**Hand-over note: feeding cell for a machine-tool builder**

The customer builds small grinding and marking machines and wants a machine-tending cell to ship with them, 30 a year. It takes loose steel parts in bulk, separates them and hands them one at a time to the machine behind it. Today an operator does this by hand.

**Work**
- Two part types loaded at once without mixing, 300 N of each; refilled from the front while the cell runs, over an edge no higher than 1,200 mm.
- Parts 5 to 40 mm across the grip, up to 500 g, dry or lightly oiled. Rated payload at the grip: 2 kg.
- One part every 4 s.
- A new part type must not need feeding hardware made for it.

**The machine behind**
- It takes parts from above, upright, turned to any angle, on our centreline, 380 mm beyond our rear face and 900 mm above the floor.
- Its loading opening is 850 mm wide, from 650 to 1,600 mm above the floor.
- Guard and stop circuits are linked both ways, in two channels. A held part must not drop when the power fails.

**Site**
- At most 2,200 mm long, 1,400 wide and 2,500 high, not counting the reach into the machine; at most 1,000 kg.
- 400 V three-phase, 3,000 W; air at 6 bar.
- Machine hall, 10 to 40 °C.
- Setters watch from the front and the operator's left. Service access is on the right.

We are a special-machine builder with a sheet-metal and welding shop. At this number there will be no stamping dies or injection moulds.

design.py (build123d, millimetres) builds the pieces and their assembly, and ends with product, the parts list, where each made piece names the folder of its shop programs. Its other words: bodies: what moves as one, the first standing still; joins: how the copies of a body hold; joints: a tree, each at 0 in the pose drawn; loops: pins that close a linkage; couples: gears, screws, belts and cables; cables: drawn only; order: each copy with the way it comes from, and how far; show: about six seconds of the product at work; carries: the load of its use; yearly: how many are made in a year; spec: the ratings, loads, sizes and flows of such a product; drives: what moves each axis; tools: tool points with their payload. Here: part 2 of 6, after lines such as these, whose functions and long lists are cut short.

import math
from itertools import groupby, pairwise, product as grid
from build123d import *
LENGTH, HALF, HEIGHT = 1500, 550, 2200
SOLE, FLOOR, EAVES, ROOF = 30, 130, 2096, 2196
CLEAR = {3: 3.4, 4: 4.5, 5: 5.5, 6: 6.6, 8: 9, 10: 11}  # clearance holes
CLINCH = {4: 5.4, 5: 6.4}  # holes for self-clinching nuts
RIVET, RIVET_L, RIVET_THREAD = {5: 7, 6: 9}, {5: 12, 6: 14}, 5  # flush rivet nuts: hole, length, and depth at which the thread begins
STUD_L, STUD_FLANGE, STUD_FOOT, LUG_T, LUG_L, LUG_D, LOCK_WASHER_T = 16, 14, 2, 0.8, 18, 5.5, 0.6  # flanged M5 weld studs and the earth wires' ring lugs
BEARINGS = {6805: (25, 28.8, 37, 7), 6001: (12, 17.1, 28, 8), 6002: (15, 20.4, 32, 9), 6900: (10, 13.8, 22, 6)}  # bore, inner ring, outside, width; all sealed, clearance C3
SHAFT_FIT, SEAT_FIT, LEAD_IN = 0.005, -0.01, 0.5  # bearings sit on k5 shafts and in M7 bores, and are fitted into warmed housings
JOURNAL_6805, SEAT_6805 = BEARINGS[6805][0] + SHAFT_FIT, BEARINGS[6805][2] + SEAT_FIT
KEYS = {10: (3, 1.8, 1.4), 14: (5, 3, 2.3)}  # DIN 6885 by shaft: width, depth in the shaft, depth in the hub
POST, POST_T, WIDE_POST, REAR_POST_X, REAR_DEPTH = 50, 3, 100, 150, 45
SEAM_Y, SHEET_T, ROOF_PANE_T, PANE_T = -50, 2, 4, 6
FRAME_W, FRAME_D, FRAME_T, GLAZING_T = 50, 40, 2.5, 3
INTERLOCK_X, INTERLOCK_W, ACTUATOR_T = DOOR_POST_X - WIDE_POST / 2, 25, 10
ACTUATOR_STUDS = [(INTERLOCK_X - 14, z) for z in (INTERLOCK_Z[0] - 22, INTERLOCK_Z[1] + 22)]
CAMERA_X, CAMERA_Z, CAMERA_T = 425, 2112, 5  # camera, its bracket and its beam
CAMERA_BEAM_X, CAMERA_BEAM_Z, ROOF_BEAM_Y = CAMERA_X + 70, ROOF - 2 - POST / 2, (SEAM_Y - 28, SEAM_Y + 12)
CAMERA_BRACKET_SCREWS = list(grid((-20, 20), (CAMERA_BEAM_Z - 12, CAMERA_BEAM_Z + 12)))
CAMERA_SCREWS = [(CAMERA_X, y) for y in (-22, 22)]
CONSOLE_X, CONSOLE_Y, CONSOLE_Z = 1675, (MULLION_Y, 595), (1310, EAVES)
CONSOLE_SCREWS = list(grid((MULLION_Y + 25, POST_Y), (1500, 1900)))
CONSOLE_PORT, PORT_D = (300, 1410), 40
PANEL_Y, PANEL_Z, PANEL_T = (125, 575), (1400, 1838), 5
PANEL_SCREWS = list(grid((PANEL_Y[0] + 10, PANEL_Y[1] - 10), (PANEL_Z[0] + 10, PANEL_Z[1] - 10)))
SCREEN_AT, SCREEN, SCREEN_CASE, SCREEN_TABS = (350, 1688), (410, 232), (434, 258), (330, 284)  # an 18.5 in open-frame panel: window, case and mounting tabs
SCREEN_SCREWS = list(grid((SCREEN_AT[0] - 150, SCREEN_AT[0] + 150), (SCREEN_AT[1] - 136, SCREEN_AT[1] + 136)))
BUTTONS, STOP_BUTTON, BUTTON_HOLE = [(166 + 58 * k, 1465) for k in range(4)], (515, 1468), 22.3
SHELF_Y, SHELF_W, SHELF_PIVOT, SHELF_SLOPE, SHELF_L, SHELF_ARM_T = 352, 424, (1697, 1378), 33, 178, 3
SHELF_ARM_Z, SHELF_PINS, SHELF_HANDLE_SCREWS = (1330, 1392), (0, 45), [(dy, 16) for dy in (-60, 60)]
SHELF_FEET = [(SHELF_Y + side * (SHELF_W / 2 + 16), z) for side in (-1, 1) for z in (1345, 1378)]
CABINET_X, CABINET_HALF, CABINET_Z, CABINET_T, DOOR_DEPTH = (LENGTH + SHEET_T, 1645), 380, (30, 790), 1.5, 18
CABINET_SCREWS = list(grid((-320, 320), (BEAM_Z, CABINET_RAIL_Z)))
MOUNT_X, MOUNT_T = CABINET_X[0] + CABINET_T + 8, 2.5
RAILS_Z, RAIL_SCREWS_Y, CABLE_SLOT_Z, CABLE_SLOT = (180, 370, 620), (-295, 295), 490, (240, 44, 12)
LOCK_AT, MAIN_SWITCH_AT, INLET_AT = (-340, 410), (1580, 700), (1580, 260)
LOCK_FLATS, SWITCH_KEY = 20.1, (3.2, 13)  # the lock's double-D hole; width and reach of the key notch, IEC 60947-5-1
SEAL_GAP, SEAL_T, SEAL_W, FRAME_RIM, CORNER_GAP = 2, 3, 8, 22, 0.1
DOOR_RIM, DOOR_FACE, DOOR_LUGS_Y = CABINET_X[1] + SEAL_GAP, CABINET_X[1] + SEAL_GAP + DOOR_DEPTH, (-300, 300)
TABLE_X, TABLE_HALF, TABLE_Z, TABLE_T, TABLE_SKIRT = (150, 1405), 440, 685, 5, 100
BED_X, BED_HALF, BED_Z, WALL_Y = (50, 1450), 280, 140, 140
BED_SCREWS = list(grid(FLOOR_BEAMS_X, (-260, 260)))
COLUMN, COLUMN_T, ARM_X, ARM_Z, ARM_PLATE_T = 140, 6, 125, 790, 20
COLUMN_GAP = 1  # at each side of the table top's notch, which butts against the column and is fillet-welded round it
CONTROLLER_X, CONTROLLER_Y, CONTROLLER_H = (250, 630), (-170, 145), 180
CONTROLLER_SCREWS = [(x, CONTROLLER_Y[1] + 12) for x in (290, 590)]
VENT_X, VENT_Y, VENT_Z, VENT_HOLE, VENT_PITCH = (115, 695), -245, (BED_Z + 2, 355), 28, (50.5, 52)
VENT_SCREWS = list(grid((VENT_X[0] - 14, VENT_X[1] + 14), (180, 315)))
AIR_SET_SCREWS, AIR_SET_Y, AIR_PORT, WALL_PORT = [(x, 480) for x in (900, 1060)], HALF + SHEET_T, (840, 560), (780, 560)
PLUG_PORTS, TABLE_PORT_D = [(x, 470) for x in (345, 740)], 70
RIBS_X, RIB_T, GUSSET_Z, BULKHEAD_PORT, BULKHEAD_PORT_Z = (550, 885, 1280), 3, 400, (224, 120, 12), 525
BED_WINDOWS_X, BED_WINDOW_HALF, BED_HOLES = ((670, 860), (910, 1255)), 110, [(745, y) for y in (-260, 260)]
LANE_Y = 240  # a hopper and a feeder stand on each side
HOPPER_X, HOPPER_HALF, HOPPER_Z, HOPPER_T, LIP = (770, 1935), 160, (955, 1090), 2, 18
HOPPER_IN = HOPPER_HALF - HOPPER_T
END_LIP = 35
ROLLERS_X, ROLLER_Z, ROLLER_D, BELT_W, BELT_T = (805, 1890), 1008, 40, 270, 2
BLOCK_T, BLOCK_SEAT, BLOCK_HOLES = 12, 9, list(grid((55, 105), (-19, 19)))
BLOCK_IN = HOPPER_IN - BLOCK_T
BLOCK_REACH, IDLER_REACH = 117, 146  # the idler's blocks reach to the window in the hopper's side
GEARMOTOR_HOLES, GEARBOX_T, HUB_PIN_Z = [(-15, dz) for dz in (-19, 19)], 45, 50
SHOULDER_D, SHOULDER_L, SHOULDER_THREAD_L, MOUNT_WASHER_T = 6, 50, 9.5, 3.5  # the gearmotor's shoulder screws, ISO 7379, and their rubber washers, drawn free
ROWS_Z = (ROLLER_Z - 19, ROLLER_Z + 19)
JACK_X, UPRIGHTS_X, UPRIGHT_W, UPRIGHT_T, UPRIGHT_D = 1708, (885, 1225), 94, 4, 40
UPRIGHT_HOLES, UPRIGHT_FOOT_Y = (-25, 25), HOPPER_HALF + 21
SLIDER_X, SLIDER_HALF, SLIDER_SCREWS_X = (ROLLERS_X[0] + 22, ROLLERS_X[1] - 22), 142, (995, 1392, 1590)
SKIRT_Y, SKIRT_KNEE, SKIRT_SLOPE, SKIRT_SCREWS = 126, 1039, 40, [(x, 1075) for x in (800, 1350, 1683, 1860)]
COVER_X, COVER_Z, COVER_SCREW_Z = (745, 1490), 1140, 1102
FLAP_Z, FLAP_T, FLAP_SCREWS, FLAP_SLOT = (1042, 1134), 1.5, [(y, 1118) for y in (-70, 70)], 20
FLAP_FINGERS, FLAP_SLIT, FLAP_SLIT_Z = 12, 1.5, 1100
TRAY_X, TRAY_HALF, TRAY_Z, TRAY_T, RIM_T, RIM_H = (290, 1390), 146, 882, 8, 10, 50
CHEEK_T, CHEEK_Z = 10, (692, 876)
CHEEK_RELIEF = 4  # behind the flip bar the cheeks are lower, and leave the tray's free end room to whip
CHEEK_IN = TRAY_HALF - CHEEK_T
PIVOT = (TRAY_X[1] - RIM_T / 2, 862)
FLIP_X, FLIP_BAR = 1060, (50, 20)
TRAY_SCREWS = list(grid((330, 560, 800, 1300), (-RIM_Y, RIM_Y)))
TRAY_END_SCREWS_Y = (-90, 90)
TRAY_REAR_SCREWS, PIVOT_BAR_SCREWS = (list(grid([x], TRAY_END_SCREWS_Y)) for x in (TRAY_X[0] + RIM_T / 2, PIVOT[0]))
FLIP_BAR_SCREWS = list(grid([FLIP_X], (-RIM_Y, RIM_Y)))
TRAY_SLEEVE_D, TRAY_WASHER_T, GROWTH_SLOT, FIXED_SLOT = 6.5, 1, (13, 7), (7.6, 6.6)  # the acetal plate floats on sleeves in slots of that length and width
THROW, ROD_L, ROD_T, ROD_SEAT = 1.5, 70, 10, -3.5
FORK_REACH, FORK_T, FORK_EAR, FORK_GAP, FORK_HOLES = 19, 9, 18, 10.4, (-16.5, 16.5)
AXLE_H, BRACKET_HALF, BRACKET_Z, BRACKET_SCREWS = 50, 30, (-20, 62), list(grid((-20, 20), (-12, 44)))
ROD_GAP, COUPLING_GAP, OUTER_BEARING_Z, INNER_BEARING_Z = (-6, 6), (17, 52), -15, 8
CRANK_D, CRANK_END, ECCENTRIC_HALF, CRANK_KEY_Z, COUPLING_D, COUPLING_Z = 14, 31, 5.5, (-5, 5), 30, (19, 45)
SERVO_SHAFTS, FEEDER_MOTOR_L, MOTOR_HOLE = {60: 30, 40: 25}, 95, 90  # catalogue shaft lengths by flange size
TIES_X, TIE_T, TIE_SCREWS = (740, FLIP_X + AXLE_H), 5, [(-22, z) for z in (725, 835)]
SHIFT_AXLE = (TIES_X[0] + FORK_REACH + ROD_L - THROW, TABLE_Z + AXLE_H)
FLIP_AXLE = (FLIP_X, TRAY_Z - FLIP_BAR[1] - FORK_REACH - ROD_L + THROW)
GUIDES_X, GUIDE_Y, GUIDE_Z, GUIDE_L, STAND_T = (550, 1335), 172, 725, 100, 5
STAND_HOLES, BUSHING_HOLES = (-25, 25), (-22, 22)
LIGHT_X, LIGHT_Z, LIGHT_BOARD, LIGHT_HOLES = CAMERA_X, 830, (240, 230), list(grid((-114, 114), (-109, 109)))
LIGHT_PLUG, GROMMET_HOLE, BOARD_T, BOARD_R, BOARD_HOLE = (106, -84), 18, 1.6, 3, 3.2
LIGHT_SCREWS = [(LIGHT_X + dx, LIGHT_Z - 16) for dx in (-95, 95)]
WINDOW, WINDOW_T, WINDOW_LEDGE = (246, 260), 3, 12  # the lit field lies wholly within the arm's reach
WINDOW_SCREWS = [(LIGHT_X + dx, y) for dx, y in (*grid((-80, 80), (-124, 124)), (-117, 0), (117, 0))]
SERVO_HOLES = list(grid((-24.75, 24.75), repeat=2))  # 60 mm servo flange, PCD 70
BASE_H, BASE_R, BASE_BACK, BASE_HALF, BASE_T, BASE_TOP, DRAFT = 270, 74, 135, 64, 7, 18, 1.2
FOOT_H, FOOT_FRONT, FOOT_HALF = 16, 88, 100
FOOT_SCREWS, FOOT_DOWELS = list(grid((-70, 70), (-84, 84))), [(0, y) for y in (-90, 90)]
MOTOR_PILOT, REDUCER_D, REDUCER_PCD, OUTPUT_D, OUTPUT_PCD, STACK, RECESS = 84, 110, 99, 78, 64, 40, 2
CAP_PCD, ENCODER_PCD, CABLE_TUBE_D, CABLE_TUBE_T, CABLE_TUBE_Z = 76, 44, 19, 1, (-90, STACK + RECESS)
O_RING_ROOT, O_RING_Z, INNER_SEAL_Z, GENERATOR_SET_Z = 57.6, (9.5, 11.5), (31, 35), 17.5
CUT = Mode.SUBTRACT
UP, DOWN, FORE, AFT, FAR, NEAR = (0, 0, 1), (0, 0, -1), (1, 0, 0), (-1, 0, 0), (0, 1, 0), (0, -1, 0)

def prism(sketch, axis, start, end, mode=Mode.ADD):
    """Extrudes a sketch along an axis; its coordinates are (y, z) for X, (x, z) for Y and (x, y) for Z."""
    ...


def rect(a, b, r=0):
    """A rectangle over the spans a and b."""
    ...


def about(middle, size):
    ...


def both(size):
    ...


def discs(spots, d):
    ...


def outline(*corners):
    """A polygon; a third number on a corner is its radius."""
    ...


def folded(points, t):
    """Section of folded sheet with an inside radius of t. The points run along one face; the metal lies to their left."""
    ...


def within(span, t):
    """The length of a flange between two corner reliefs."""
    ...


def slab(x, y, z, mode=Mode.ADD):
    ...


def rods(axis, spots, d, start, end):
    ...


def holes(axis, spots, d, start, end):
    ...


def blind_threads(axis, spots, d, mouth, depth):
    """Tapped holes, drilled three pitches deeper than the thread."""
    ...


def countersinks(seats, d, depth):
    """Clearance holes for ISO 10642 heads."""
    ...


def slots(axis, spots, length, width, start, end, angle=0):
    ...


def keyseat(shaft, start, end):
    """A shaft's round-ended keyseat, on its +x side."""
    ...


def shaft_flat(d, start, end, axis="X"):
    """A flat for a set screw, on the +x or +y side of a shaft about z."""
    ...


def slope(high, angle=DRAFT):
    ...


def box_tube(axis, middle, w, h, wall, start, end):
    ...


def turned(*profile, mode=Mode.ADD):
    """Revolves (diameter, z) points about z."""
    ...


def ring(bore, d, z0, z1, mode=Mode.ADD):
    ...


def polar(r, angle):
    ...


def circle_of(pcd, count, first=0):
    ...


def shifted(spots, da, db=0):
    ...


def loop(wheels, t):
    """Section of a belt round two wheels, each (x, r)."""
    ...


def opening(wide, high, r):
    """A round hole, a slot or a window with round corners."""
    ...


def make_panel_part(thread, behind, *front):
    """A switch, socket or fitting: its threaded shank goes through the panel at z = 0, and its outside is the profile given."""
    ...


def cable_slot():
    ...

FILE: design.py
def make_interlock_actuator():
    with BuildPart() as actuator:
        (x, low), (_, high), through = *ACTUATOR_STUDS, (HALF - ACTUATOR_T, HALF)
        prism(rect(about(x, 22), (low - 10, high + 10), 4), "Y", *through)
        holes("Y", ACTUATOR_STUDS, CLEAR[5], *through)
        holes("Y", ACTUATOR_STUDS, STUD_FLANGE + 1, HALF - STUD_FOOT - 0.5, HALF)
    return actuator.part


def make_camera_bracket():
    with BuildPart() as bracket:
        face = CAMERA_BEAM_X - POST / 2
        prism(folded([(CAMERA_X - 35, CAMERA_Z), (face, CAMERA_Z), (face, CAMERA_BEAM_Z + 22)], CAMERA_T), "Y", *both(35))
        holes("X", CAMERA_BRACKET_SCREWS, CLEAR[6], face - CAMERA_T, face)
        slots("Z", [(CAMERA_X - 30, 0)], 90, 30, CAMERA_Z, CAMERA_Z + CAMERA_T)  # open, so that the camera slides off under the roof
        holes("Z", CAMERA_SCREWS, CLEAR[4], CAMERA_Z, CAMERA_Z + CAMERA_T)
    return bracket.part


def make_camera():
    with BuildPart() as camera:
        seat = CAMERA_Z + CAMERA_T
        prism(rect(both(22), both(30), 4), "Z", seat, seat + 55)
        turned((0, seat - 30), (28, seat - 30), (28, seat - 12), (25.4, seat - 12), (25.4, seat), (0, seat))  # C-mount lens
        holes("Z", [(0, y) for _, y in CAMERA_SCREWS], 4, seat, seat + 12)
    return camera.part


def make_ring_light():
    with BuildPart() as light:
        turned((32, CAMERA_Z - 12), (54, CAMERA_Z - 12), (60, CAMERA_Z - 18), (90, CAMERA_Z - 18), (90, CAMERA_Z), (32, CAMERA_Z))
        holes("Z", [(0, y) for _, y in CAMERA_SCREWS], CLEAR[4], CAMERA_Z - 18, CAMERA_Z)
    return light.part


# ---------------------------------------------------------------- console
def pan(face, rim, y, z, t, tight=False):
    """A tray with its face at x = face and four flanges that reach to x = rim. In a tight one they meet edge to edge, and are seam welded."""
    way = 1 if face > rim else -1
    prism(folded([(rim, y[0]), (face, y[0]), (face, y[1]), (rim, y[1])][::way], t), "Z", *within(z, t))
    prism(folded([(rim, z[0]), (face, z[0]), (face, z[1]), (rim, z[1])][::way], t), "Y", *within(y, t))
    if tight:  # the beads, which also fill the corner reliefs, are left out
        deep, inner = (rim, face - way * (2 * t + 0.5)), lambda span: (span[0] + t + CORNER_GAP, span[1] - t - CORNER_GAP)
        for end, inward in ((0, t), (1, -t)):
            slab(deep, (y[end], y[end] + inward), inner(z))
            slab(deep, inner(y), (z[end], z[end] + inward))


def make_console_back():
    with BuildPart() as back:
        through = (LENGTH, LENGTH + GLAZING_T)
        prism(rect(CONSOLE_Y, CONSOLE_Z, 3), "X", *through)
        holes("X", CONSOLE_SCREWS, RIVET[6], *through)
        holes("X", [CONSOLE_PORT], PORT_D, *through)
    return back.part


def make_console_shell():
    with BuildPart() as shell:
        face = (CONSOLE_X - SHEET_T, CONSOLE_X)
        pan(CONSOLE_X, LENGTH + GLAZING_T, CONSOLE_Y, CONSOLE_Z, SHEET_T)
        prism(rect((PANEL_Y[0] + 17, PANEL_Y[1] - 17), (PANEL_Z[0] + 20, SCREEN_AT[1]), 6), "X", *face, CUT)
        for wide, high in (SCREEN_CASE, SCREEN_TABS):  # the touch panel passes with its plate
            prism(rect(about(SCREEN_AT[0], wide + 4), about(SCREEN_AT[1], high + 4), 3), "X", *face, CUT)
        holes("X", PANEL_SCREWS, CLINCH[4], *face)
        holes("X", SHELF_FEET, CLINCH[5], *face)
        holes("Z", [(1586, 510)], 18, EAVES - SHEET_T, EAVES)  # seat for a signal tower
        holes("Z", shifted(circle_of(54, 3, 60), 1586, 510), 5.5, EAVES - SHEET_T, EAVES)
    return shell.part


def make_panel_plate():
    with BuildPart() as plate:
        through = (CONSOLE_X, CONSOLE_X + PANEL_T)
        prism(rect(PANEL_Y, PANEL_Z, 6), "X", *through)
        prism(rect(about(SCREEN_AT[0], SCREEN[0]), about(SCREEN_AT[1], SCREEN[1]), 2), "X", *through, CUT)
        holes("X", [*BUTTONS, STOP_BUTTON], BUTTON_HOLE, *through)
        countersinks([Plane((through[1], y, z), z_dir=FORE) for y, z in PANEL_SCREWS + SCREEN_SCREWS], 4, PANEL_T)
    return plate.part


def make_touch_panel():
    with BuildPart() as panel:
        y, z = SCREEN_AT
        prism(rect(about(y, SCREEN[0] - 1), about(z, SCREEN[1] - 1), 2), "X", CONSOLE_X, CONSOLE_X + PANEL_T)
        slab((CONSOLE_X - 45, CONSOLE_X), about(y, SCREEN_CASE[0]), about(z, SCREEN_CASE[1]))
        slab((CONSOLE_X - 12, CONSOLE_X), about(y, SCREEN_TABS[0]), about(z, SCREEN_TABS[1]))
        holes("X", SCREEN_SCREWS, 4, CONSOLE_X - 12, CONSOLE_X)
    return panel.part


def make_stop_collar():
    with BuildPart() as collar:
        turned((0, -50), (22, -50), (22, 0), (80, 0), (80, 3), (44, 12), (32, 14), (0, 14))
    return collar.part


def make_stop_knob():
    with BuildPart() as knob:
        turned((0, 14), (28, 14), (30, 34), (42, 38), (42, 50, 4), (0, 52))
    return knob.part


def on_shelf(along, up=0):
    """(x, z) of a point of the sloping shelf, from its pivot."""
    return tuple(Vector(*SHELF_PIVOT) + Vector(*polar(along, -SHELF_SLOPE)) + Vector(*polar(up, 90 - SHELF_SLOPE)))[:2]


def make_shelf_arm(side):
    with BuildPart() as arm:
        (low, high), t, y = SHELF_ARM_Z, SHELF_ARM_T, SHELF_W / 2
        prism(folded([(CONSOLE_X, y + 26), (CONSOLE_X, y), (1868, y)], t), "Z", low, high)
        prism(outline((1826, high + 1), (1869, high + 1), (1869, low + 18)), "Y", y, y + t, CUT)
        prism(outline((1790, low - 1), (1869, low - 1), (1869, low - 0.5), (1850, low + 22), (1810, low + 22)), "Y", y, y + t, CUT)
        slots("Y", [(1790, high - 22)], 44, 6, y, y + t)
        holes("Y", [on_shelf(along) for along in SHELF_PINS], CLEAR[5], y, y + t)
        holes("X", shifted(SHELF_FEET, -SHELF_Y), CLEAR[5], CONSOLE_X, CONSOLE_X + t)
        if side < 0:
            mirror(about=Plane.XZ, mode=Mode.REPLACE)
    return arm.part


def make_near_shelf_arm():
    return make_shelf_arm(-1)


def make_far_shelf_arm():
    return make_shelf_arm(1)


def make_shelf_tray():
    with BuildPart() as tray:
        y = SHELF_W / 2
        prism(folded([(-y, 10), (-y, -14), (y, -14), (y, 10)], SHEET_T), "X", -12, SHELF_L - 4.5)
        prism(folded([(-12, -14), (SHELF_L, -14), (SHELF_L, 48)], SHEET_T), "Y", *within(both(y), SHEET_T))
        holes("Y", [(along, 0) for along in SHELF_PINS], CLINCH[5], *both(y))
        holes("X", SHELF_HANDLE_SCREWS, CLINCH[5], SHELF_L - SHEET_T, SHELF_L)
    return tray.part


def make_shelf_handle():
    with BuildPart() as handle:
        prism(folded([(SHELF_L + 32, 22), (SHELF_L + 32, 38), (SHELF_L, 38), (SHELF_L, 6)], SHEET_T), "Y", *both(90))
        holes("X", SHELF_HANDLE_SCREWS, CLEAR[5], SHELF_L, SHELF_L + SHEET_T)
    return handle.part


# ---------------------------------------------------------------- electrical cabinet
def make_cabinet():
    with BuildPart() as cabinet:
        back = (CABINET_X[0], CABINET_X[0] + CABINET_T)
        pan(CABINET_X[0], CABINET_X[1] - CABINET_T, both(CABINET_HALF), CABINET_Z, CABINET_T, tight=True)
        prism(cable_slot(), "X", *back, CUT)
        holes("X", CABINET_SCREWS, CLEAR[6], *back)
        holes("Y", [MAIN_SWITCH_AT], BUTTON_HOLE, 0, CABINET_HALF)
        slab(about(MAIN_SWITCH_AT[0], SWITCH_KEY[0]), (0, CABINET_HALF), (MAIN_SWITCH_AT[1], MAIN_SWITCH_AT[1] + SWITCH_KEY[1]), CUT)
        holes("Y", [INLET_AT], 25.4, 0, CABINET_HALF)
    return cabinet.part


def make_cabinet_door():
    with BuildPart() as door:
        pan(DOOR_FACE, DOOR_RIM + CABINET_T, both(CABINET_HALF), CABINET_Z, CABINET_T, tight=True)
        prism(discs([LOCK_AT], BUTTON_HOLE) & rect(about(LOCK_AT[0], LOCK_FLATS), CABINET_Z), "X", DOOR_RIM, DOOR_FACE, CUT)
    return door.part


def cabinet_outline(inset, r=0):
    return rect(both(CABINET_HALF - inset), (CABINET_Z[0] + inset, CABINET_Z[1] - inset), r)


def make_cabinet_frame():  # one is welded on the cabinet's rim, one on the door's, and the gasket lies between them
    with BuildPart() as frame:
        prism(cabinet_outline(0), "X", 0, CABINET_T)
        prism(cabinet_outline(FRAME_RIM, 5), "X", 0, CABINET_T, CUT)
    return frame.part


def make_door_gasket():  # it is drawn free; the lock squeezes it by a third
    with BuildPart() as gasket:
        for inset, r, mode in (((FRAME_RIM - SEAL_W) / 2, 10 + SEAL_W, Mode.ADD), ((FRAME_RIM + SEAL_W) / 2, 10, CUT)):
            prism(cabinet_outline(inset, r), "X", DOOR_RIM - SEAL_T, DOOR_RIM, mode)
    return gasket.part


def make_door_lug():  # it reaches under the cabinet's frame, so that the shut door can't be lifted off its hinges
    with BuildPart() as lug:
        root, tip, top = DOOR_FACE - CABINET_T, CABINET_X[1] - 12, CABINET_Z[1] - FRAME_RIM - 1.5
        prism(outline((root, top), (tip + 6, top), (tip, top - 4), (tip, top - 12), (root, top - 30)), "Y", *about(0, POST_T))
    return lug.part


def make_mounting_plate():
    with BuildPart() as plate:
        through = (MOUNT_X, MOUNT_X + MOUNT_T)
        prism(rect(both(345), (CABINET_Z[0] + 35, CABINET_Z[1] - 25), 3), "X", *through)
        prism(cable_slot(), "X", *through, CUT)
        holes("X", CABINET_SCREWS, CLEAR[6], *through)
        holes("X", list(grid(RAIL_SCREWS_Y, RAILS_Z)), CLINCH[5], *through)
    return plate.part


def make_device_rail():
    with BuildPart() as rail:  # top-hat rail 35 x 7.5, EN 60715
        half = [(0, 13.5), (6.5, 13.5), (6.5, 17.5), (7.5, 17.5), (7.5, 12.5), (1, 12.5)]
        prism(outline(*half, *[(x, -z) for x, z in half[::-1]]), "Y", *both(310))
        holes("X", [(y, 0) for y in RAIL_SCREWS_Y], CLEAR[5], 0, 1)
    return rail.part


def make_device(wide, high, deep):
    """A unit that clips on the top-hat rail, with a row of terminals above and below."""
    with BuildPart() as device:
        side = [(3, high / 2), (0.65 * deep, high / 2), (0.65 * deep, high / 2 - 14), (deep, high / 2 - 14)]
        prism(outline(*side, *[(x, -z) for x, z in side[::-1]]), "Y", *both(wide / 2))
        foot = [(3, 17.6), (5.5, 17), (6.45, 17), (6.45, 17.55), (7.5, 17.55)]  # catches behind the rail's flanges, EN 60715
        prism(outline(*foot, *[(x, -z) for x, z in foot[::-1]]), "Y", *both(wide), CUT)
        for side in both(1):
            slab((0, 22), both(wide), about(side * 20, 1.6), CUT)
            slab((7.5, 22), both(wide), (side * 16, side * 17.55), CUT)
    return device.part


def make_switch_block():
    with BuildPart() as block:
        prism(rect(both(24), both(24), 3), "Z", -60, -20)
        holes("Z", [(0, 0)], 22, -50, -20)
    return block.part


def make_main_switch():
    with BuildPart() as switch:
        add(make_panel_part(22, 50, (66, 0), (66, 10), (40, 12), (36, 32), (0, 32)))
        slab((0, SWITCH_KEY[1] - 0.3), about(0, SWITCH_KEY[0] - 0.2), (0.2 - CABINET_T, 0))  # its key keeps it from turning
    return switch.part


def make_lock_body():
    with BuildPart() as body:
        turned((8.1, -18), (22, -18), (22, 0), (28, 0), (26, 4), (14.1, 4), (14.1, 0), (8.1, 0))
        for side in both(1):
            slab(both(11), (side * (LOCK_FLATS - 0.1) / 2, side * 11), (-18, 0), CUT)
    return body.part


def make_lock_insert():
    with BuildPart() as insert:
        turned((0, -12), (4, -12), (4, -21.5), (8, -21.5), (8, 0), (14, 0), (14, 3.5), (0, 3.5))
    return insert.part


def make_lock_cam():
    with BuildPart() as cam:
        prism(rect((-9, 32), both(9), 5), "Z", -24.5, -21.5)
        holes("Z", [(0, 0)], CLEAR[4], -24.5, -21.5)
        for side in both(1):  # its ramps draw the door on to the gasket
            prism(outline((side * 2, -21.5), (side * 9, -21.5), (side * 9, -23.5)), "X", 10, 32, CUT)
    return cam.part


# ---------------------------------------------------------------- table
def make_bed_plate():
    with BuildPart() as plate:
        prism(rect(BED_X, both(BED_HALF), 10), "Z", FLOOR, BED_Z)
        holes("Z", BED_SCREWS + BED_HOLES, CLEAR[10], FLOOR, BED_Z)
        for span in BED_WINDOWS_X:
            prism(rect(span, both(BED_WINDOW_HALF), 20), "Z", FLOOR, BED_Z, CUT)
        holes("Z", CONTROLLER_SCREWS, 6, FLOOR, BED_Z)
    return plate.part


def make_table_wall():
    with BuildPart() as wall:
        prism(rect((BED_X[0] + 10, TABLE_X[1] - 15), (BED_Z, TABLE_Z - TABLE_T)), "Y", 0, TABLE_T)
        prism(rect((CONTROLLER_X[0] - 10, CONTROLLER_X[1] + 10), (BED_Z - 20, BED_Z + CONTROLLER_H + 15), 10), "Y", 0, TABLE_T, CUT)
        holes("Y", VENT_SCREWS, 5, 0, TABLE_T)
        holes("Y", PLUG_PORTS, TABLE_PORT_D, 0, TABLE_T)
        holes("Y", [WALL_PORT], PORT_D, 0, TABLE_T)
    return wall.part


def make_bulkhead(low=BED_Z):
    with BuildPart() as bulkhead:
        prism(rect(both(WALL_Y - TABLE_T), (low, TABLE_Z - TABLE_T)), "X", *about(0, RIB_T))
        prism(Pos(0, BULKHEAD_PORT_Z) * opening(*BULKHEAD_PORT), "X", *about(0, RIB_T), CUT)
    return bulkhead.part


def make_short_bulkhead():  # it stands over the controller
    return make_bulkhead(BED_Z + CONTROLLER_H + 20)


def make_gusset():
    with BuildPart() as gusset:
        skirt, top, snipe = TABLE_HALF - TABLE_T, TABLE_Z - TABLE_T, 2 * TABLE_T
        prism(outline((WALL_Y, GUSSET_Z), (WALL_Y + 15, GUSSET_Z), (skirt, TABLE_Z - TABLE_SKIRT + 10), (skirt, top - snipe), (skirt - snipe, top), (WALL_Y, top)), "X", *about(0, RIB_T))
    return gusset.part


STAND_SCREWS = [(x + dx, y) for x, y, dx in grid(GUIDES_X, both(GUIDE_Y), STAND_HOLES)]
UPRIGHT_SCREWS = [(x + dx, y) for x, y, dx in grid(UPRIGHTS_X, both(UPRIGHT_FOOT_Y), UPRIGHT_HOLES)]
SHIFT_SCREWS = shifted(BRACKET_SCREWS, SHIFT_AXLE[0])
ARM_PORT, TABLE_PORT, FEEDER_PORT, FEEDER_SLOT = (340, 0), (1050, 0), (950, 119), (80, 24)


def make_table_top():
    with BuildPart() as top:
        low, (rear, front) = TABLE_Z - TABLE_SKIRT, TABLE_X
        prism(folded([(TABLE_HALF, low), (TABLE_HALF, TABLE_Z), (-TABLE_HALF, TABLE_Z), (-TABLE_HALF, low)], TABLE_T), "X", rear, within(TABLE_X, TABLE_T)[1])
        prism(folded([(front, low), (front, TABLE_Z), (rear, TABLE_Z)], TABLE_T), "Y", *within(both(TABLE_HALF), TABLE_T))
        prism(rect((0, ARM_X + COLUMN / 2), both(COLUMN / 2 + COLUMN_GAP), 2 * COLUMN_T), "Z", low, TABLE_Z, CUT)
        for y in both(LANE_Y):
            holes("Z", shifted(STAND_SCREWS + UPRIGHT_SCREWS, 0, y), 5, TABLE_Z - TABLE_T, TABLE_Z)
            holes("Z", shifted(SHIFT_SCREWS, 0, y), CLEAR[6], TABLE_Z - TABLE_T, TABLE_Z)
        holes("Z", [ARM_PORT, TABLE_PORT], TABLE_PORT_D, low, TABLE_Z)
        slots("Z", [(FEEDER_PORT[0], y) for y in both(FEEDER_PORT[1])], *FEEDER_SLOT, low, TABLE_Z)
    return top.part


def make_column():
    with BuildPart() as column:
        box_tube("Z", (ARM_X, 0), COLUMN, COLUMN, COLUMN_T, BED_Z, ARM_Z - ARM_PLATE_T)
    return column.part


def make_arm_plate():
    with BuildPart() as plate:
        prism(rect((-BASE_BACK - 5, FOOT_FRONT + 7), both(FOOT_HALF + 8), 10), "Z", -ARM_PLATE_T, 0)
        holes("Z", FOOT_SCREWS, 8, -ARM_PLATE_T, 0)
        holes("Z", FOOT_DOWELS, 7.98, -ARM_PLATE_T, 0)
        holes("Z", [(0, 0)], 40, -ARM_PLATE_T, 0)  # vents the column
    return plate.part


def make_controller():  # its plugs and its foot face the service door, through which it comes out
    with BuildPart() as controller:
        prism(rect(CONTROLLER_X, (BED_Z, BED_Z + CONTROLLER_H), 4), "Y", *CONTROLLER_Y)
        slab((CONTROLLER_X[0] + 20, CONTROLLER_X[1] - 20), (CONTROLLER_Y[1], CONTROLLER_Y[1] + 22), (BED_Z, BED_Z + 3))
        holes("Z", CONTROLLER_SCREWS, CLEAR[6], BED_Z, BED_Z + 3)
        holes("Y", [(x, BED_Z + 95) for x in (340, 440, 540)], 84, CONTROLLER_Y[0], CONTROLLER_Y[0] + 6)  # fans
    return controller.part


def make_controller_cover():
    with BuildPart() as cover:
        (rear, front), (low, high), t = VENT_X, VENT_Z, SHEET_T
        run = [(rear - 26, -WALL_Y - t), (rear, -WALL_Y - t), (rear, VENT_Y), (front, VENT_Y), (front, -WALL_Y - t), (front + 26, -WALL_Y - t)]
        prism(folded(run, t), "Z", low, within(VENT_Z, t)[1])
        prism(folded([(-WALL_Y - 1, high), (VENT_Y, high), (VENT_Y, low)], t), "X", *within(VENT_X, t))
        with BuildSketch() as vents, Locations((sum(VENT_X) / 2 - 10, sum(VENT_Z) / 2)), GridLocations(*VENT_PITCH, 9, 3):
            RectangleRounded(VENT_HOLE, VENT_HOLE, 2)
        prism(vents.sketch, "Y", VENT_Y, VENT_Y + t, CUT)
        holes("Y", VENT_SCREWS, CLEAR[5], -WALL_Y - t, -WALL_Y)
    return cover.part


def make_air_set():  # it hangs outside the guard, where it can be locked off and drained
    with BuildPart() as unit:
        (first, z), (last, _), y = *AIR_SET_SCREWS, AIR_SET_Y
        slab((first - 12, last + 12), (y, y + 3), about(z, 60))
        slab((first + 15, last - 15), (y + 3, y + 46), about(z, 44))
        rods("Z", [(last - 36, y + 25)], 32, z, z + 45)  # lockable valve
        rods("Z", [(last - 80, y + 25)], 36, z - 95, z + 65)  # filter and regulator
        holes("Y", AIR_SET_SCREWS, CLEAR[5], y, y + 3)
    return unit.part


# ---------------------------------------------------------------- hopper
DRIVE_BLOCK_SCREWS = shifted(BLOCK_HOLES, ROLLERS_X[0], ROLLER_Z)
IDLER_BLOCK_SCREWS = [(ROLLERS_X[1] - dx, ROLLER_Z + dz) for dx, dz in BLOCK_HOLES]
JACK_SCREWS = [(JACK_X, z) for z in ROWS_Z]
SLIDER_SCREWS = [(x, ROWS_Z[0]) for x in SLIDER_SCREWS_X]
SLIDER_UPRIGHT_SCREWS = [(UPRIGHTS_X[1] + dx, ROWS_Z[0]) for dx in UPRIGHT_HOLES]
COVER_SCREWS = [(x, COVER_SCREW_Z) for x in UPRIGHTS_X]


def make_hopper_side(side):
    with BuildPart() as plate:
        (low, high), wall, end = HOPPER_Z, (HOPPER_IN, HOPPER_HALF), HOPPER_X[1] - HOPPER_T
        prism(folded([(HOPPER_HALF - LIP, low), (HOPPER_HALF, low), (HOPPER_HALF, high), (HOPPER_HALF - LIP, high)], HOPPER_T), "X", HOPPER_X[0], end)
        slab((HOPPER_X[1] - END_LIP - 1, end), (0, HOPPER_HALF), (high - 2 * HOPPER_T - 1, high), CUT)
        holes("Y", DRIVE_BLOCK_SCREWS + JACK_SCREWS + SLIDER_SCREWS + SLIDER_UPRIGHT_SCREWS + SKIRT_SCREWS, CLEAR[5], *wall)
        holes("Y", list(grid((*SLIDER_SCREWS_X, 1092), ROWS_Z[1:])), CLEAR[5], *wall)  # for level sensors
        slots("Y", IDLER_BLOCK_SCREWS, 22, CLEAR[5], *wall)
        prism(rect(about(ROLLERS_X[1] - IDLER_REACH, 20), about(ROLLER_Z, 42), 2), "Y", *wall, CUT)  # a spanner reaches the jack screw
        if side > 0:
            slots("Y", [(ROLLERS_X[0] - 30, ROLLER_Z)], 76, 16, *wall)  # the drive shaft slides in from the rear
            holes("Y", shifted(GEARMOTOR_HOLES, ROLLERS_X[0], ROLLER_Z), CLEAR[SHOULDER_D], *wall)
        else:
            mirror(about=Plane.XZ, mode=Mode.REPLACE)
    return plate.part


def make_near_hopper_side():
    return make_hopper_side(-1)


def make_far_hopper_side():
    return make_hopper_side(1)


def make_hopper_end():
    with BuildPart() as end:
        x, (low, high) = HOPPER_X[1], HOPPER_Z
        prism(folded([(x, low), (x, high), (x - END_LIP, high)], HOPPER_T), "Y", *both(HOPPER_HALF))
    return end.part


def make_hopper_apron():  # it keeps parts from rolling off the belt's end
    with BuildPart() as apron:
        x = HOPPER_X[1] - END_LIP
        prism(rect(both(HOPPER_HALF - LIP - 2), (ROLLER_Z + 23, HOPPER_Z[1] - HOPPER_T)), "X", x, x + HOPPER_T)
    return apron.part


def make_hopper_floor():  # it keeps fingers from the nip under the idler
    with BuildPart() as floor:
        z = HOPPER_Z[0] + HOPPER_T
        slab((COVER_X[1], HOPPER_X[1] - HOPPER_T - 1), both(HOPPER_IN - 6), (z, z + HOPPER_T))
    return floor.part


def make_skirt(side):
    with BuildPart() as skirt:
        wall = HOPPER_IN - HOPPER_T  # the ledge is steep enough to shed dry steel parts
        run = [(SKIRT_Y, ROLLER_Z + 23), (SKIRT_Y, SKIRT_KNEE), (wall, SKIRT_KNEE + slope(wall - SKIRT_Y, SKIRT_SLOPE)), (wall, 1085)]
        prism(folded(run[::-1], HOPPER_T), "X", HOPPER_X[0], HOPPER_X[1] - END_LIP - 1)
        holes("Y", SKIRT_SCREWS, CLINCH[5], HOPPER_IN - HOPPER_T, HOPPER_IN)
        if side < 0:
            mirror(about=Plane.XZ, mode=Mode.REPLACE)
    return skirt.part


def make_near_skirt():
    return make_skirt(-1)


def make_far_skirt():
    return make_skirt(1)


def make_slider_bed():  # it runs between the blocks from roller to roller
    with BuildPart() as bed:
        top, y = ROLLER_Z + ROLLER_D / 2 - 0.3, SLIDER_HALF
        prism(folded([(y, top - 50), (y, top), (-y, top), (-y, top - 50)], HOPPER_T), "X", *SLIDER_X)
        holes("Y", SLIDER_SCREWS + SLIDER_UPRIGHT_SCREWS, CLEAR[5], *both(y))  # a screw holds each boss here while it is welded
    return bed.part


def make_roller(stub=0):
    with BuildPart() as roller:
        face, seat, far = BELT_W / 2 + 5, BLOCK_IN + 1, BLOCK_IN + 9.5
        journal = BEARINGS[6001][0] + SHAFT_FIT
        half = [(ROLLER_D, 60), (ROLLER_D - 1, face), (16, face), (16, seat), (journal, seat), (journal, far - 0.5), (11, far)]  # crowned
        end = [(journal, far - 0.5), (11.97, far + 1), (11.97, stub - 0.5), (11, stub), (0, stub)] if stub else [*half[-2:], (0, far)]
        turned((0, -far), *[(d, -z) for d, z in half[::-1]], *half[:-2], *end)
        if stub:
            holes("X", [(0, HOPPER_HALF + HUB_PIN_Z)], 3.98, *both(6))
    return roller.part


def make_drive_roller():
    return make_roller(HOPPER_HALF + GEARBOX_T + 12)


def make_idler_roller():
    return make_roller()


def make_roller_block(reach=BLOCK_REACH):
    with BuildPart() as block:
        seat = BEARINGS[6001][2] + SEAT_FIT
        prism(rect((-23, reach), both(28), 4), "Z", 0, BLOCK_T)
        turned((0, 0), (29, 0), (seat, LEAD_IN), (seat, BLOCK_SEAT), (23, BLOCK_SEAT), (23, BLOCK_T), (0, BLOCK_T), mode=CUT)
        holes("Z", BLOCK_HOLES, 5, 0, BLOCK_T)
        if reach == BLOCK_REACH:
            holes("Z", GEARMOTOR_HOLES, 5, 0, BLOCK_T)
    return block.part


def make_idler_block():
    return make_roller_block(IDLER_REACH)


def make_jack_lug():
    with BuildPart() as lug:
        slab(both(10), (0, BLOCK_T), both(28))
        holes("Y", [(0, z - ROLLER_Z) for z in ROWS_Z], 5, 0, BLOCK_T)
        holes("X", [(BLOCK_T / 2, 0)], 6, *both(10))
    return lug.part


def make_hopper_belt():
    with BuildPart() as belt:
        prism(loop([(x, ROLLER_D / 2) for x in ROLLERS_X], BELT_T), "Y", *both(BELT_W / 2))
    return belt.part


def make_gearmotor():
    with BuildPart() as motor:
        prism(rect(both(27), both(30), 6), "Y", 0, GEARBOX_T)
        rods("Z", [(0, GEARBOX_T / 2)], 42, -130, -28)
        holes("Y", [(0, 0)], 22.1, 0, GEARBOX_T)
        holes("Y", GEARMOTOR_HOLES, CLEAR[SHOULDER_D], 0, GEARBOX_T)
    return motor.part


def make_gearmotor_hub():
    with BuildPart() as hub:
        turned((12, 1), (22, 1), (22, GEARBOX_T), (24, GEARBOX_T), (24, GEARBOX_T + 12), (12, GEARBOX_T + 12))
        holes("X", [(0, HUB_PIN_Z)], 4, *both(12))
    return hub.part


def make_upright():
    with BuildPart() as upright:
        t, x, top = UPRIGHT_T, UPRIGHT_W / 2, COVER_SCREW_Z + 10
        prism(folded([(-x, UPRIGHT_D), (-x, 0), (x, 0), (x, UPRIGHT_D)], t), "Z", within((TABLE_Z, top), t)[0], top)
        prism(folded([(0, top), (0, TABLE_Z), (UPRIGHT_D - 6, TABLE_Z)], t), "X", *within(both(x), t))
        prism(outline((UPRIGHT_D + 1, top - 19), (UPRIGHT_D + 1, top + 1), (UPRIGHT_D - 19, top + 1)), "X", *both(x), CUT)
        holes("Y", [*grid(UPRIGHT_HOLES, ROWS_Z), (0, COVER_SCREW_Z)], CLEAR[5], 0, t)
        holes("Z", [(dx, UPRIGHT_FOOT_Y - HOPPER_HALF) for dx in UPRIGHT_HOLES], CLEAR[5], TABLE_Z, TABLE_Z + t)
    return upright.part


def make_hopper_cover():
    with BuildPart() as cover:
        (rear, front), t, low = COVER_X, HOPPER_T, HOPPER_Z[1] + 2
        prism(folded([(HOPPER_HALF, low), (HOPPER_HALF, COVER_Z), (-HOPPER_HALF, COVER_Z), (-HOPPER_HALF, low)], t), "X", *within(COVER_X, t))
        prism(folded([(front, low + 14), (front, COVER_Z), (rear, COVER_Z), (rear, low + 14)], t), "Y", *within(both(HOPPER_HALF), t))
        for k in range(6):
            prism(rect(about(front - 18, 8), about(-125 + 50 * k, 24), 2), "Z", COVER_Z - t, COVER_Z, CUT)
        holes("Y", COVER_SCREWS, CLINCH[5], *both(HOPPER_HALF))
        holes("X", FLAP_SCREWS, CLINCH[5], *COVER_X)
    return cover.part


def make_flap():
    """Its fingers give way to a part of a few grams, and its slots set its height."""
    with BuildPart() as flap:
        half = SKIRT_Y - 3
        prism(rect(both(half), FLAP_Z, 4), "X", 0, FLAP_T)
        slots("X", [(half * (2 * k / FLAP_FINGERS - 1), FLAP_Z[0]) for k in range(1, FLAP_FINGERS)], 2 * (FLAP_SLIT_Z - FLAP_Z[0]), FLAP_SLIT, 0, FLAP_T, angle=90)
        slots("X", FLAP_SCREWS, FLAP_SLOT, CLEAR[5], 0, FLAP_T, angle=90)
    return flap.part


def make_flap_strip():
    with BuildPart() as strip:
        prism(rect(both(SKIRT_Y - 3), about(FLAP_SCREWS[0][1], 20), 2), "X", FLAP_T, FLAP_T + HOPPER_T)
        holes("X", FLAP_SCREWS, CLEAR[5], FLAP_T, FLAP_T + HOPPER_T)
    return strip.part


# ---------------------------------------------------------------- feeder
CHEEK_TIE_SCREWS = shifted(TIE_SCREWS, TIES_X[0]) + [(TIES_X[1] - dx, z) for dx, z in TIE_SCREWS]
BUSHING_SCREWS = [(x + dx, GUIDE_Z) for x, dx in grid(GUIDES_X, BUSHING_HOLES)]
TIE_BRACKET_SCREWS = [(dy, FLIP_AXLE[1] + dz) for dz, dy in BRACKET_SCREWS]
TIE_FORK_SCREWS = [(0, SHIFT_AXLE[1] + dz) for dz in FORK_HOLES]

def make_cheek(side=-1):
    with BuildPart() as cheek:
        (low, high), (rear, front), notch = CHEEK_Z, TRAY_X, about(FLIP_X, FLIP_BAR[0] + 10)
        sill = TRAY_Z - FLIP_BAR[1] - FORK_REACH - 7  # the wrist pin is driven in and out over it
        edge = [(rear - 5, high - CHEEK_RELIEF), (rear - 5, 812), (rear + 20, 787), (440, 787, 6), (440, low), (front + 10, low), (front + 10, 787, 6), (front + 30, 800, 20), (front + 30, high, 30)]
        prism(outline(*edge, (notch[1], high), (notch[1], sill, 4), (notch[0], sill, 4), (notch[0], high - CHEEK_RELIEF)), "Y", 0, CHEEK_T)
        holes("Y", CHEEK_TIE_SCREWS + BUSHING_SCREWS + LIGHT_SCREWS, CLEAR[5], 0, CHEEK_T)
        holes("Y", [PIVOT], 9.98, 0, CHEEK_T)
        if side < 0:
            holes("Y", [FLIP_AXLE], MOTOR_HOLE, 0, CHEEK_T)  # the flip motor is fitted through it
        else:
            prism(rect(about(SHIFT_AXLE[0] - THROW, 74), about(SHIFT_AXLE[1] - 10, 90), 8), "Y", 0, CHEEK_T, CUT)  # it straddles the shift motor
    return cheek.part


def make_far_cheek():
    return make_cheek(1)


def make_tie():
    with BuildPart() as tie:
        prism(folded([(-36, -CHEEK_IN), (0, -CHEEK_IN), (0, CHEEK_IN), (-36, CHEEK_IN)], TIE_T), "Z", 700, 860)
        holes("Y", TIE_SCREWS, 5, *both(CHEEK_IN))
        holes("X", TIE_BRACKET_SCREWS, CLEAR[6], -TIE_T, 0)
        holes("X", TIE_FORK_SCREWS, CLEAR[5], -TIE_T, 0)
        holes("X", [(y, 780) for y in both(85)], 50, -TIE_T, 0)
    return tie.part


def make_guide_stand():
    with BuildPart() as stand:
        x, top = GUIDE_L / 2 + STAND_T, GUIDE_Z - TABLE_Z
        prism(folded([(-x, top + 14), (-x, 0), (x, 0), (x, top + 14)], STAND_T), "Y", *both(14))
        holes("X", [(0, top)], CLEAR[6], *both(x))
        holes("Z", [(dx, 0) for dx in STAND_HOLES], CLEAR[5], 0, STAND_T)
    return stand.part


def make_guide_shaft():
    with BuildPart() as shaft:
        rods("X", [(0, 0)], 15.98, *both(GUIDE_L / 2))
        for side in both(1):
            holes("X", [(0, 0)], 6, side * GUIDE_L / 2, side * (GUIDE_L / 2 - 15))
    return shaft.part


def make_bushing_unit():
    with BuildPart() as unit:
        foot = TRAY_HALF - GUIDE_Y
        rods("X", [(0, 0)], 32, *both(42))
        slab(both(30), (foot, -10), both(10))
        holes("X", [(0, 0)], 16.02, *both(42))
        holes("Y", [(dx, 0) for dx in BUSHING_HOLES], 5, foot, foot + 13)
    return unit.part


def make_servo(side, length, pilot, spots, hole, shaft):
    """A servo's case: its flange's face on z = 0, the body above."""
    with BuildPart() as case:
        prism(rect(both(side / 2), both(side / 2), 3), "Z", 0, length - 18)
        holes("Z", spots, 0.26 * side, 7, length)
        rods("Z", [(0, 0)], side - 6, length - 18, length)  # encoder
        rods("Z", [(0, 0)], pilot, -2.5, 0)
        holes("Z", spots, hole, 0, 7)
        turned((0, -2.5), (shaft + 0.1, -2.5), (shaft + 0.1, 10), (side / 2 + 0.1, 10), (side / 2 + 0.1, length - 28), (0, length - 28), mode=CUT)
    return case.part


def make_servo_rotor(side, length, shaft):
    with BuildPart() as rotor:
        reach = SERVO_SHAFTS[side]
        turned((0, -reach), (shaft, -reach), (shaft, 10.05), (side / 2, 10.05), (side / 2, length - 28.05), (0, length - 28.05))
        shaft_flat(shaft, -reach, -5)
    return rotor.part


def bracket_gap(span):
    return rect((-BRACKET_HALF, BRACKET_HALF + 12), span, 5.5)


def make_crank_bracket():
    """Its two bearings carry the rod's force; the motor gives only torque."""
    with BuildPart() as bracket:
        (low, high), width = BRACKET_Z, both(BRACKET_HALF)
        outer, inner, outer_top = BEARINGS[6001][2] + SEAT_FIT, BEARINGS[6002][2] + SEAT_FIT, OUTER_BEARING_Z + BEARINGS[6001][3]
        slab(width, (-AXLE_H, BRACKET_HALF), BRACKET_Z)
        for gap in (ROD_GAP, COUPLING_GAP):
            prism(bracket_gap(gap), "X", *width, CUT)
        turned((0, low), (outer + 1, low), (outer, low + LEAD_IN), (outer, outer_top), (25, outer_top), (25, ROD_GAP[0]), (0, ROD_GAP[0]), mode=CUT)
        top = COUPLING_GAP[0]
        turned((0, ROD_GAP[1]), (29, ROD_GAP[1]), (29, INNER_BEARING_Z), (inner, INNER_BEARING_Z), (inner, top - LEAD_IN), (inner + 1, top), (0, top), mode=CUT)
        holes("Z", [(0, 0)], 50.02, COUPLING_GAP[1], high)  # the motor's pilot
        holes("Z", SERVO_HOLES, 5, COUPLING_GAP[1], high)
        blind_threads("Y", BRACKET_SCREWS, 6, -AXLE_H, 13)
    return bracket.part


def make_crankshaft():
    with BuildPart() as shaft:
        outer, inner, low, high = BEARINGS[6001][0] + SHAFT_FIT, BEARINGS[6002][0] + SHAFT_FIT, OUTER_BEARING_Z + BEARINGS[6001][3], ECCENTRIC_HALF
        tip, collar, hub, end = OUTER_BEARING_Z - 1, COUPLING_GAP[0], CRANK_D + 0.01, CRANK_D - 0.01
        turned((0, tip), (outer - 1, tip), (outer, tip + LEAD_IN), (outer, low), (hub - 1, low), (hub, low + LEAD_IN), (hub, high), (inner, high), (inner, collar), (19, collar),
               (19, COUPLING_Z[0]), (end, COUPLING_Z[0]), (end, CRANK_END - LEAD_IN), (end - 1, CRANK_END), (0, CRANK_END))
        keyseat(CRANK_D, *CRANK_KEY_Z)
    return shaft.part


def make_coupling():  # its two clamp screws are left out
    with BuildPart() as coupling:
        low, high = COUPLING_Z
        ring(CRANK_D, COUPLING_D, low, high)
        ring(COUPLING_D - 4, COUPLING_D, *about((low + high) / 2, 6), mode=CUT)
        for z in ((low, low + 9), (high - 9, high)):
            slab((-COUPLING_D, 0), both(0.6), z, CUT)
    return coupling.part


def make_eccentric():
    with BuildPart() as eccentric:
        end, shoulder, (width, _, depth) = ECCENTRIC_HALF, ROD_SEAT + BEARINGS[6805][3], KEYS[CRANK_D]
        turned((0, -end), (24, -end), (JOURNAL_6805, LEAD_IN - end), (JOURNAL_6805, shoulder), (28, shoulder), (28, end), (0, end))
        holes("Z", [(THROW, 0)], CRANK_D - 0.01, *both(end))
        slab((THROW - CRANK_D / 2 - depth, THROW), both(width / 2), both(end), CUT)  # the keyway lies in the thick side
    return eccentric.part


def make_rod():
    with BuildPart() as rod:
        with BuildSketch() as plan:
            Circle(24)
            with Locations((ROD_L / 2, 0)):
                SlotCenterToCenter(ROD_L, 18)
            fillet([v for v in plan.vertices() if 15 < v.X < 30], 12)
        low, high = about(0, ROD_T)
        prism(plan.sketch, "Z", low, high)
        turned((0, low), (33, low), (33, ROD_SEAT), (SEAT_6805, ROD_SEAT), (SEAT_6805, high - LEAD_IN), (38, high), (0, high), mode=CUT)
        holes("Z", [(ROD_L, 0)], 9.98, low, high)
    return rod.part


def make_fork():
    with BuildPart() as fork:
        prism(rect(both(23), both(13), 3), "Z", 0, FORK_T)
        for side in both(1):
            slab(about(0, FORK_EAR), (side * FORK_GAP / 2, side * 13), (FORK_T, FORK_REACH + 8))
        holes("Z", [(dx, 0) for dx in FORK_HOLES], 5, 0, FORK_T)
        holes("Y", [(0, FORK_REACH)], 7.98, *both(13))
    return fork.part


TRAY_SLOTS = {  # middles, length, width and angle
    "cross slots at the rear": (TRAY_REAR_SCREWS, *FIXED_SLOT, 90),
    "long slots at the sides": (TRAY_SCREWS + FLIP_BAR_SCREWS, *GROWTH_SLOT, 0),
    "open slots at the front": (shifted(PIVOT_BAR_SCREWS, RIM_T / 2), GROWTH_SLOT[0] + RIM_T, GROWTH_SLOT[1], 0),
}


def tray_blank():
    """The plate without the slots for its sleeves."""
    with BuildPart() as blank:
        z = (TRAY_Z, TRAY_Z + TRAY_T)
        prism(rect(TRAY_X, both(TRAY_HALF)), "Z", *z)
        prism(window_plan(0), "Z", z[1] - WINDOW_T, z[1], CUT)
        prism(window_plan(WINDOW_LEDGE), "Z", *z, CUT)
        holes("Z", WINDOW_SCREWS, 3.95, *z)
    return blank.part


def make_tray_plate():
    """The cross slots fix it beside the window; from there it is free to grow 3 mm against its rim."""
    with BuildPart() as plate:
        add(tray_blank())
        for spots, length, width, angle in TRAY_SLOTS.values():
            slots("Z", spots, length, width, TRAY_Z, TRAY_Z + TRAY_T, angle)
    return plate.part


def window_plan(inset):
    return rect(about(LIGHT_X, WINDOW[0] - 2 * inset), about(0, WINDOW[1] - 2 * inset), 8)


def make_tray_window():
    """Thin unpigmented acetal passes and spreads the backlight. It lies flush, and lifts out upward for cleaning."""
    with BuildPart() as window:
        top = TRAY_Z + TRAY_T
        prism(window_plan(0.2), "Z", top - WINDOW_T, top)
        countersinks([Plane((*spot, top)) for spot in WINDOW_SCREWS], 3, WINDOW_T)
    return window.part


def make_long_rim():
    with BuildPart() as rim:
        slab(TRAY_X, both(RIM_T / 2), (0, RIM_H))
        blind_threads("Z", [(x, 0) for x in (FLIP_X, *{x for x, _ in TRAY_SCREWS})], 5, 0, 14)
    return rim.part


def make_short_rim():
    with BuildPart() as rim:
        slab(both(RIM_T / 2), both(TRAY_HALF - RIM_T), (0, RIM_H))
        blind_threads("Z", [(0, y) for y in TRAY_END_SCREWS_Y], 5, 0, 14)
    return rim.part


def make_pivot_bar():
    with BuildPart() as bar:
        end = CHEEK_IN - 0.5
        slab(about(PIVOT[0], 20), both(end), (TRAY_Z - 30, TRAY_Z))
        holes("Z", PIVOT_BAR_SCREWS, CLEAR[5], TRAY_Z - 30, TRAY_Z)
        for side in both(1):
            holes("Y", [PIVOT], 7.98, side * end, side * (end - 22))
    return bar.part


def make_flip_bar():
    with BuildPart() as bar:
        z = (TRAY_Z - FLIP_BAR[1], TRAY_Z)
        slab(about(FLIP_X, FLIP_BAR[0]), both(TRAY_HALF + 3), z)
        holes("Z", FLIP_BAR_SCREWS, CLEAR[5], *z)
        countersinks([Plane((FLIP_X + dx, 0, TRAY_Z)) for dx in FORK_HOLES], 5, FLIP_BAR[1])
    return bar.part


def make_light_tray():
    with BuildPart() as tray:
        prism(folded([(CHEEK_IN, LIGHT_Z - 26), (CHEEK_IN, LIGHT_Z), (-CHEEK_IN, LIGHT_Z), (-CHEEK_IN, LIGHT_Z - 26)], SHEET_T), "X", *about(LIGHT_X, LIGHT_BOARD[0] + 20))
        holes("Y", LIGHT_SCREWS, CLINCH[5], *both(CHEEK_IN))
        holes("Z", shifted(LIGHT_HOLES, LIGHT_X), 4.2, LIGHT_Z - SHEET_T, LIGHT_Z)
        holes("Z", shifted([LIGHT_PLUG], LIGHT_X), GROMMET_HOLE, LIGHT_Z - SHEET_T, LIGHT_Z)
    return tray.part


def make_board(size, spots):
    with BuildPart() as board:
        prism(rect(both(size[0] / 2), both(size[1] / 2), BOARD_R), "Z", 0, BOARD_T)
        holes("Z", spots, BOARD_HOLE, 0, BOARD_T)
    return board.part


def make_backlight_board():
    return make_board(LIGHT_BOARD, LIGHT_HOLES)


# ---------------------------------------------------------------- arm: the drive module of J1 and J2 (z = 0 on the casting's seat, the output above)
REDUCER_SCREWS, OUTPUT_SCREWS = circle_of(REDUCER_PCD, 6, 30), circle_of(OUTPUT_PCD, 6)
CAP_SCREWS, ENCODER_SCREWS, MOTOR_PORT = circle_of(CAP_PCD, 4, 45), circle_of(ENCODER_PCD, 2, 90), (30.5, 0)


def make_motor_housing():
    with BuildPart() as housing:
        low, high = O_RING_Z
        outside = [(82, -66), (82, -9), (MOTOR_PILOT - 0.04, -8), (MOTOR_PILOT - 0.04, 0), (REDUCER_D, 0), (REDUCER_D, 8), (59.96, 8)]
        spigot = [(59.96, low), (O_RING_ROOT, low), (O_RING_ROOT, high), (59.96, high), (59.96, 13), (59, 13.5)]  # O-ring groove
        bore = [(32, 13.5), (32, 5.6), (37.01, 5.6), (37.01, -1.5), (38, -2), (62, -2), (62, -8), (70.04, -8), (70.04, -65.5), (71, -66)]
        turned(*outside, *spigot, *bore)
        holes("Z", REDUCER_SCREWS, CLEAR[5], 0, 8)
        blind_threads("Z", CAP_SCREWS, 3, -66, 8)
    return housing.part


def make_motor_cap():
    with BuildPart() as cap:
        turned((32, -72), (82, -72), (82, -66), (70, -66), (70, -60.5), (69, -60), (38, -60), (SEAT_6805, -60.5), (SEAT_6805, -67), (32, -67))
        holes("Z", CAP_SCREWS, CLEAR[3], -72, -66)
        holes("Z", ENCODER_SCREWS, 3, -72, -60)
        holes("Z", [MOTOR_PORT], 5.5, -72, -60)
    return cap.part


def make_rotor_shaft():
    with BuildPart() as shaft:
        seat, end = JOURNAL_6805, INNER_SEAL_Z[1]
        rear = [(20, -83), (23, -83), (23.97, -82.5), (23.97, -74), (seat, -73.5), (seat, -60), (27.96, -60), (27.96, -12), (32, -12), (32, -8), (28, -8), (28, -2)]
        turned(*rear, (seat, -2), (seat, 14), (23.98, 14), (23.98, end - LEAD_IN), (23, end), (20, end))
        for axis in "XY":
            shaft_flat(24, *about(GENERATOR_SET_Z, 5), axis)
    return shaft.part


def make_encoder_head():
    with BuildPart() as head:
        turned((26, -86), (52, -86), (52, -72), (35, -72), (35, -84), (26, -84))
        holes("Z", ENCODER_SCREWS, CLEAR[3], -86, -72)
    return head.part


def make_reducer_housing():
    with BuildPart() as housing:
        turned((60, 8), (REDUCER_D, 8), (REDUCER_D, 24), (88, 24), (88, 36), (OUTPUT_D + 0.06, 36), (OUTPUT_D + 0.06, 14), (60, 14))
        holes("Z", REDUCER_SCREWS, CLEAR[5], 8, 24)
    return housing.part


def make_reducer_output():
    with BuildPart() as output:
        top = STACK + RECESS
        turned((52, 14.05), (OUTPUT_D, 14.05), (OUTPUT_D, top - 0.5), (OUTPUT_D - 1, top), (CABLE_TUBE_D - 0.02, top), (CABLE_TUBE_D - 0.02, 31), (52, 31))
        holes("Z", [(0, 0)], 32, INNER_SEAL_Z[0], INNER_SEAL_Z[1] + 0.5)  # its seal keeps the grease from the hollow shaft and the encoder
        holes("Z", OUTPUT_SCREWS, 5, top - 10, top)
    return output.part


def make_wave_generator():
    with BuildPart() as generator:
        turned((24, 14), (36, 14), (36, 21), (51.6, 21), (51.6, 29), (24, 29))
        for axis in "XY":
            holes(axis, [(0, GENERATOR_SET_Z)], 3, 0, 18)
    return generator.part
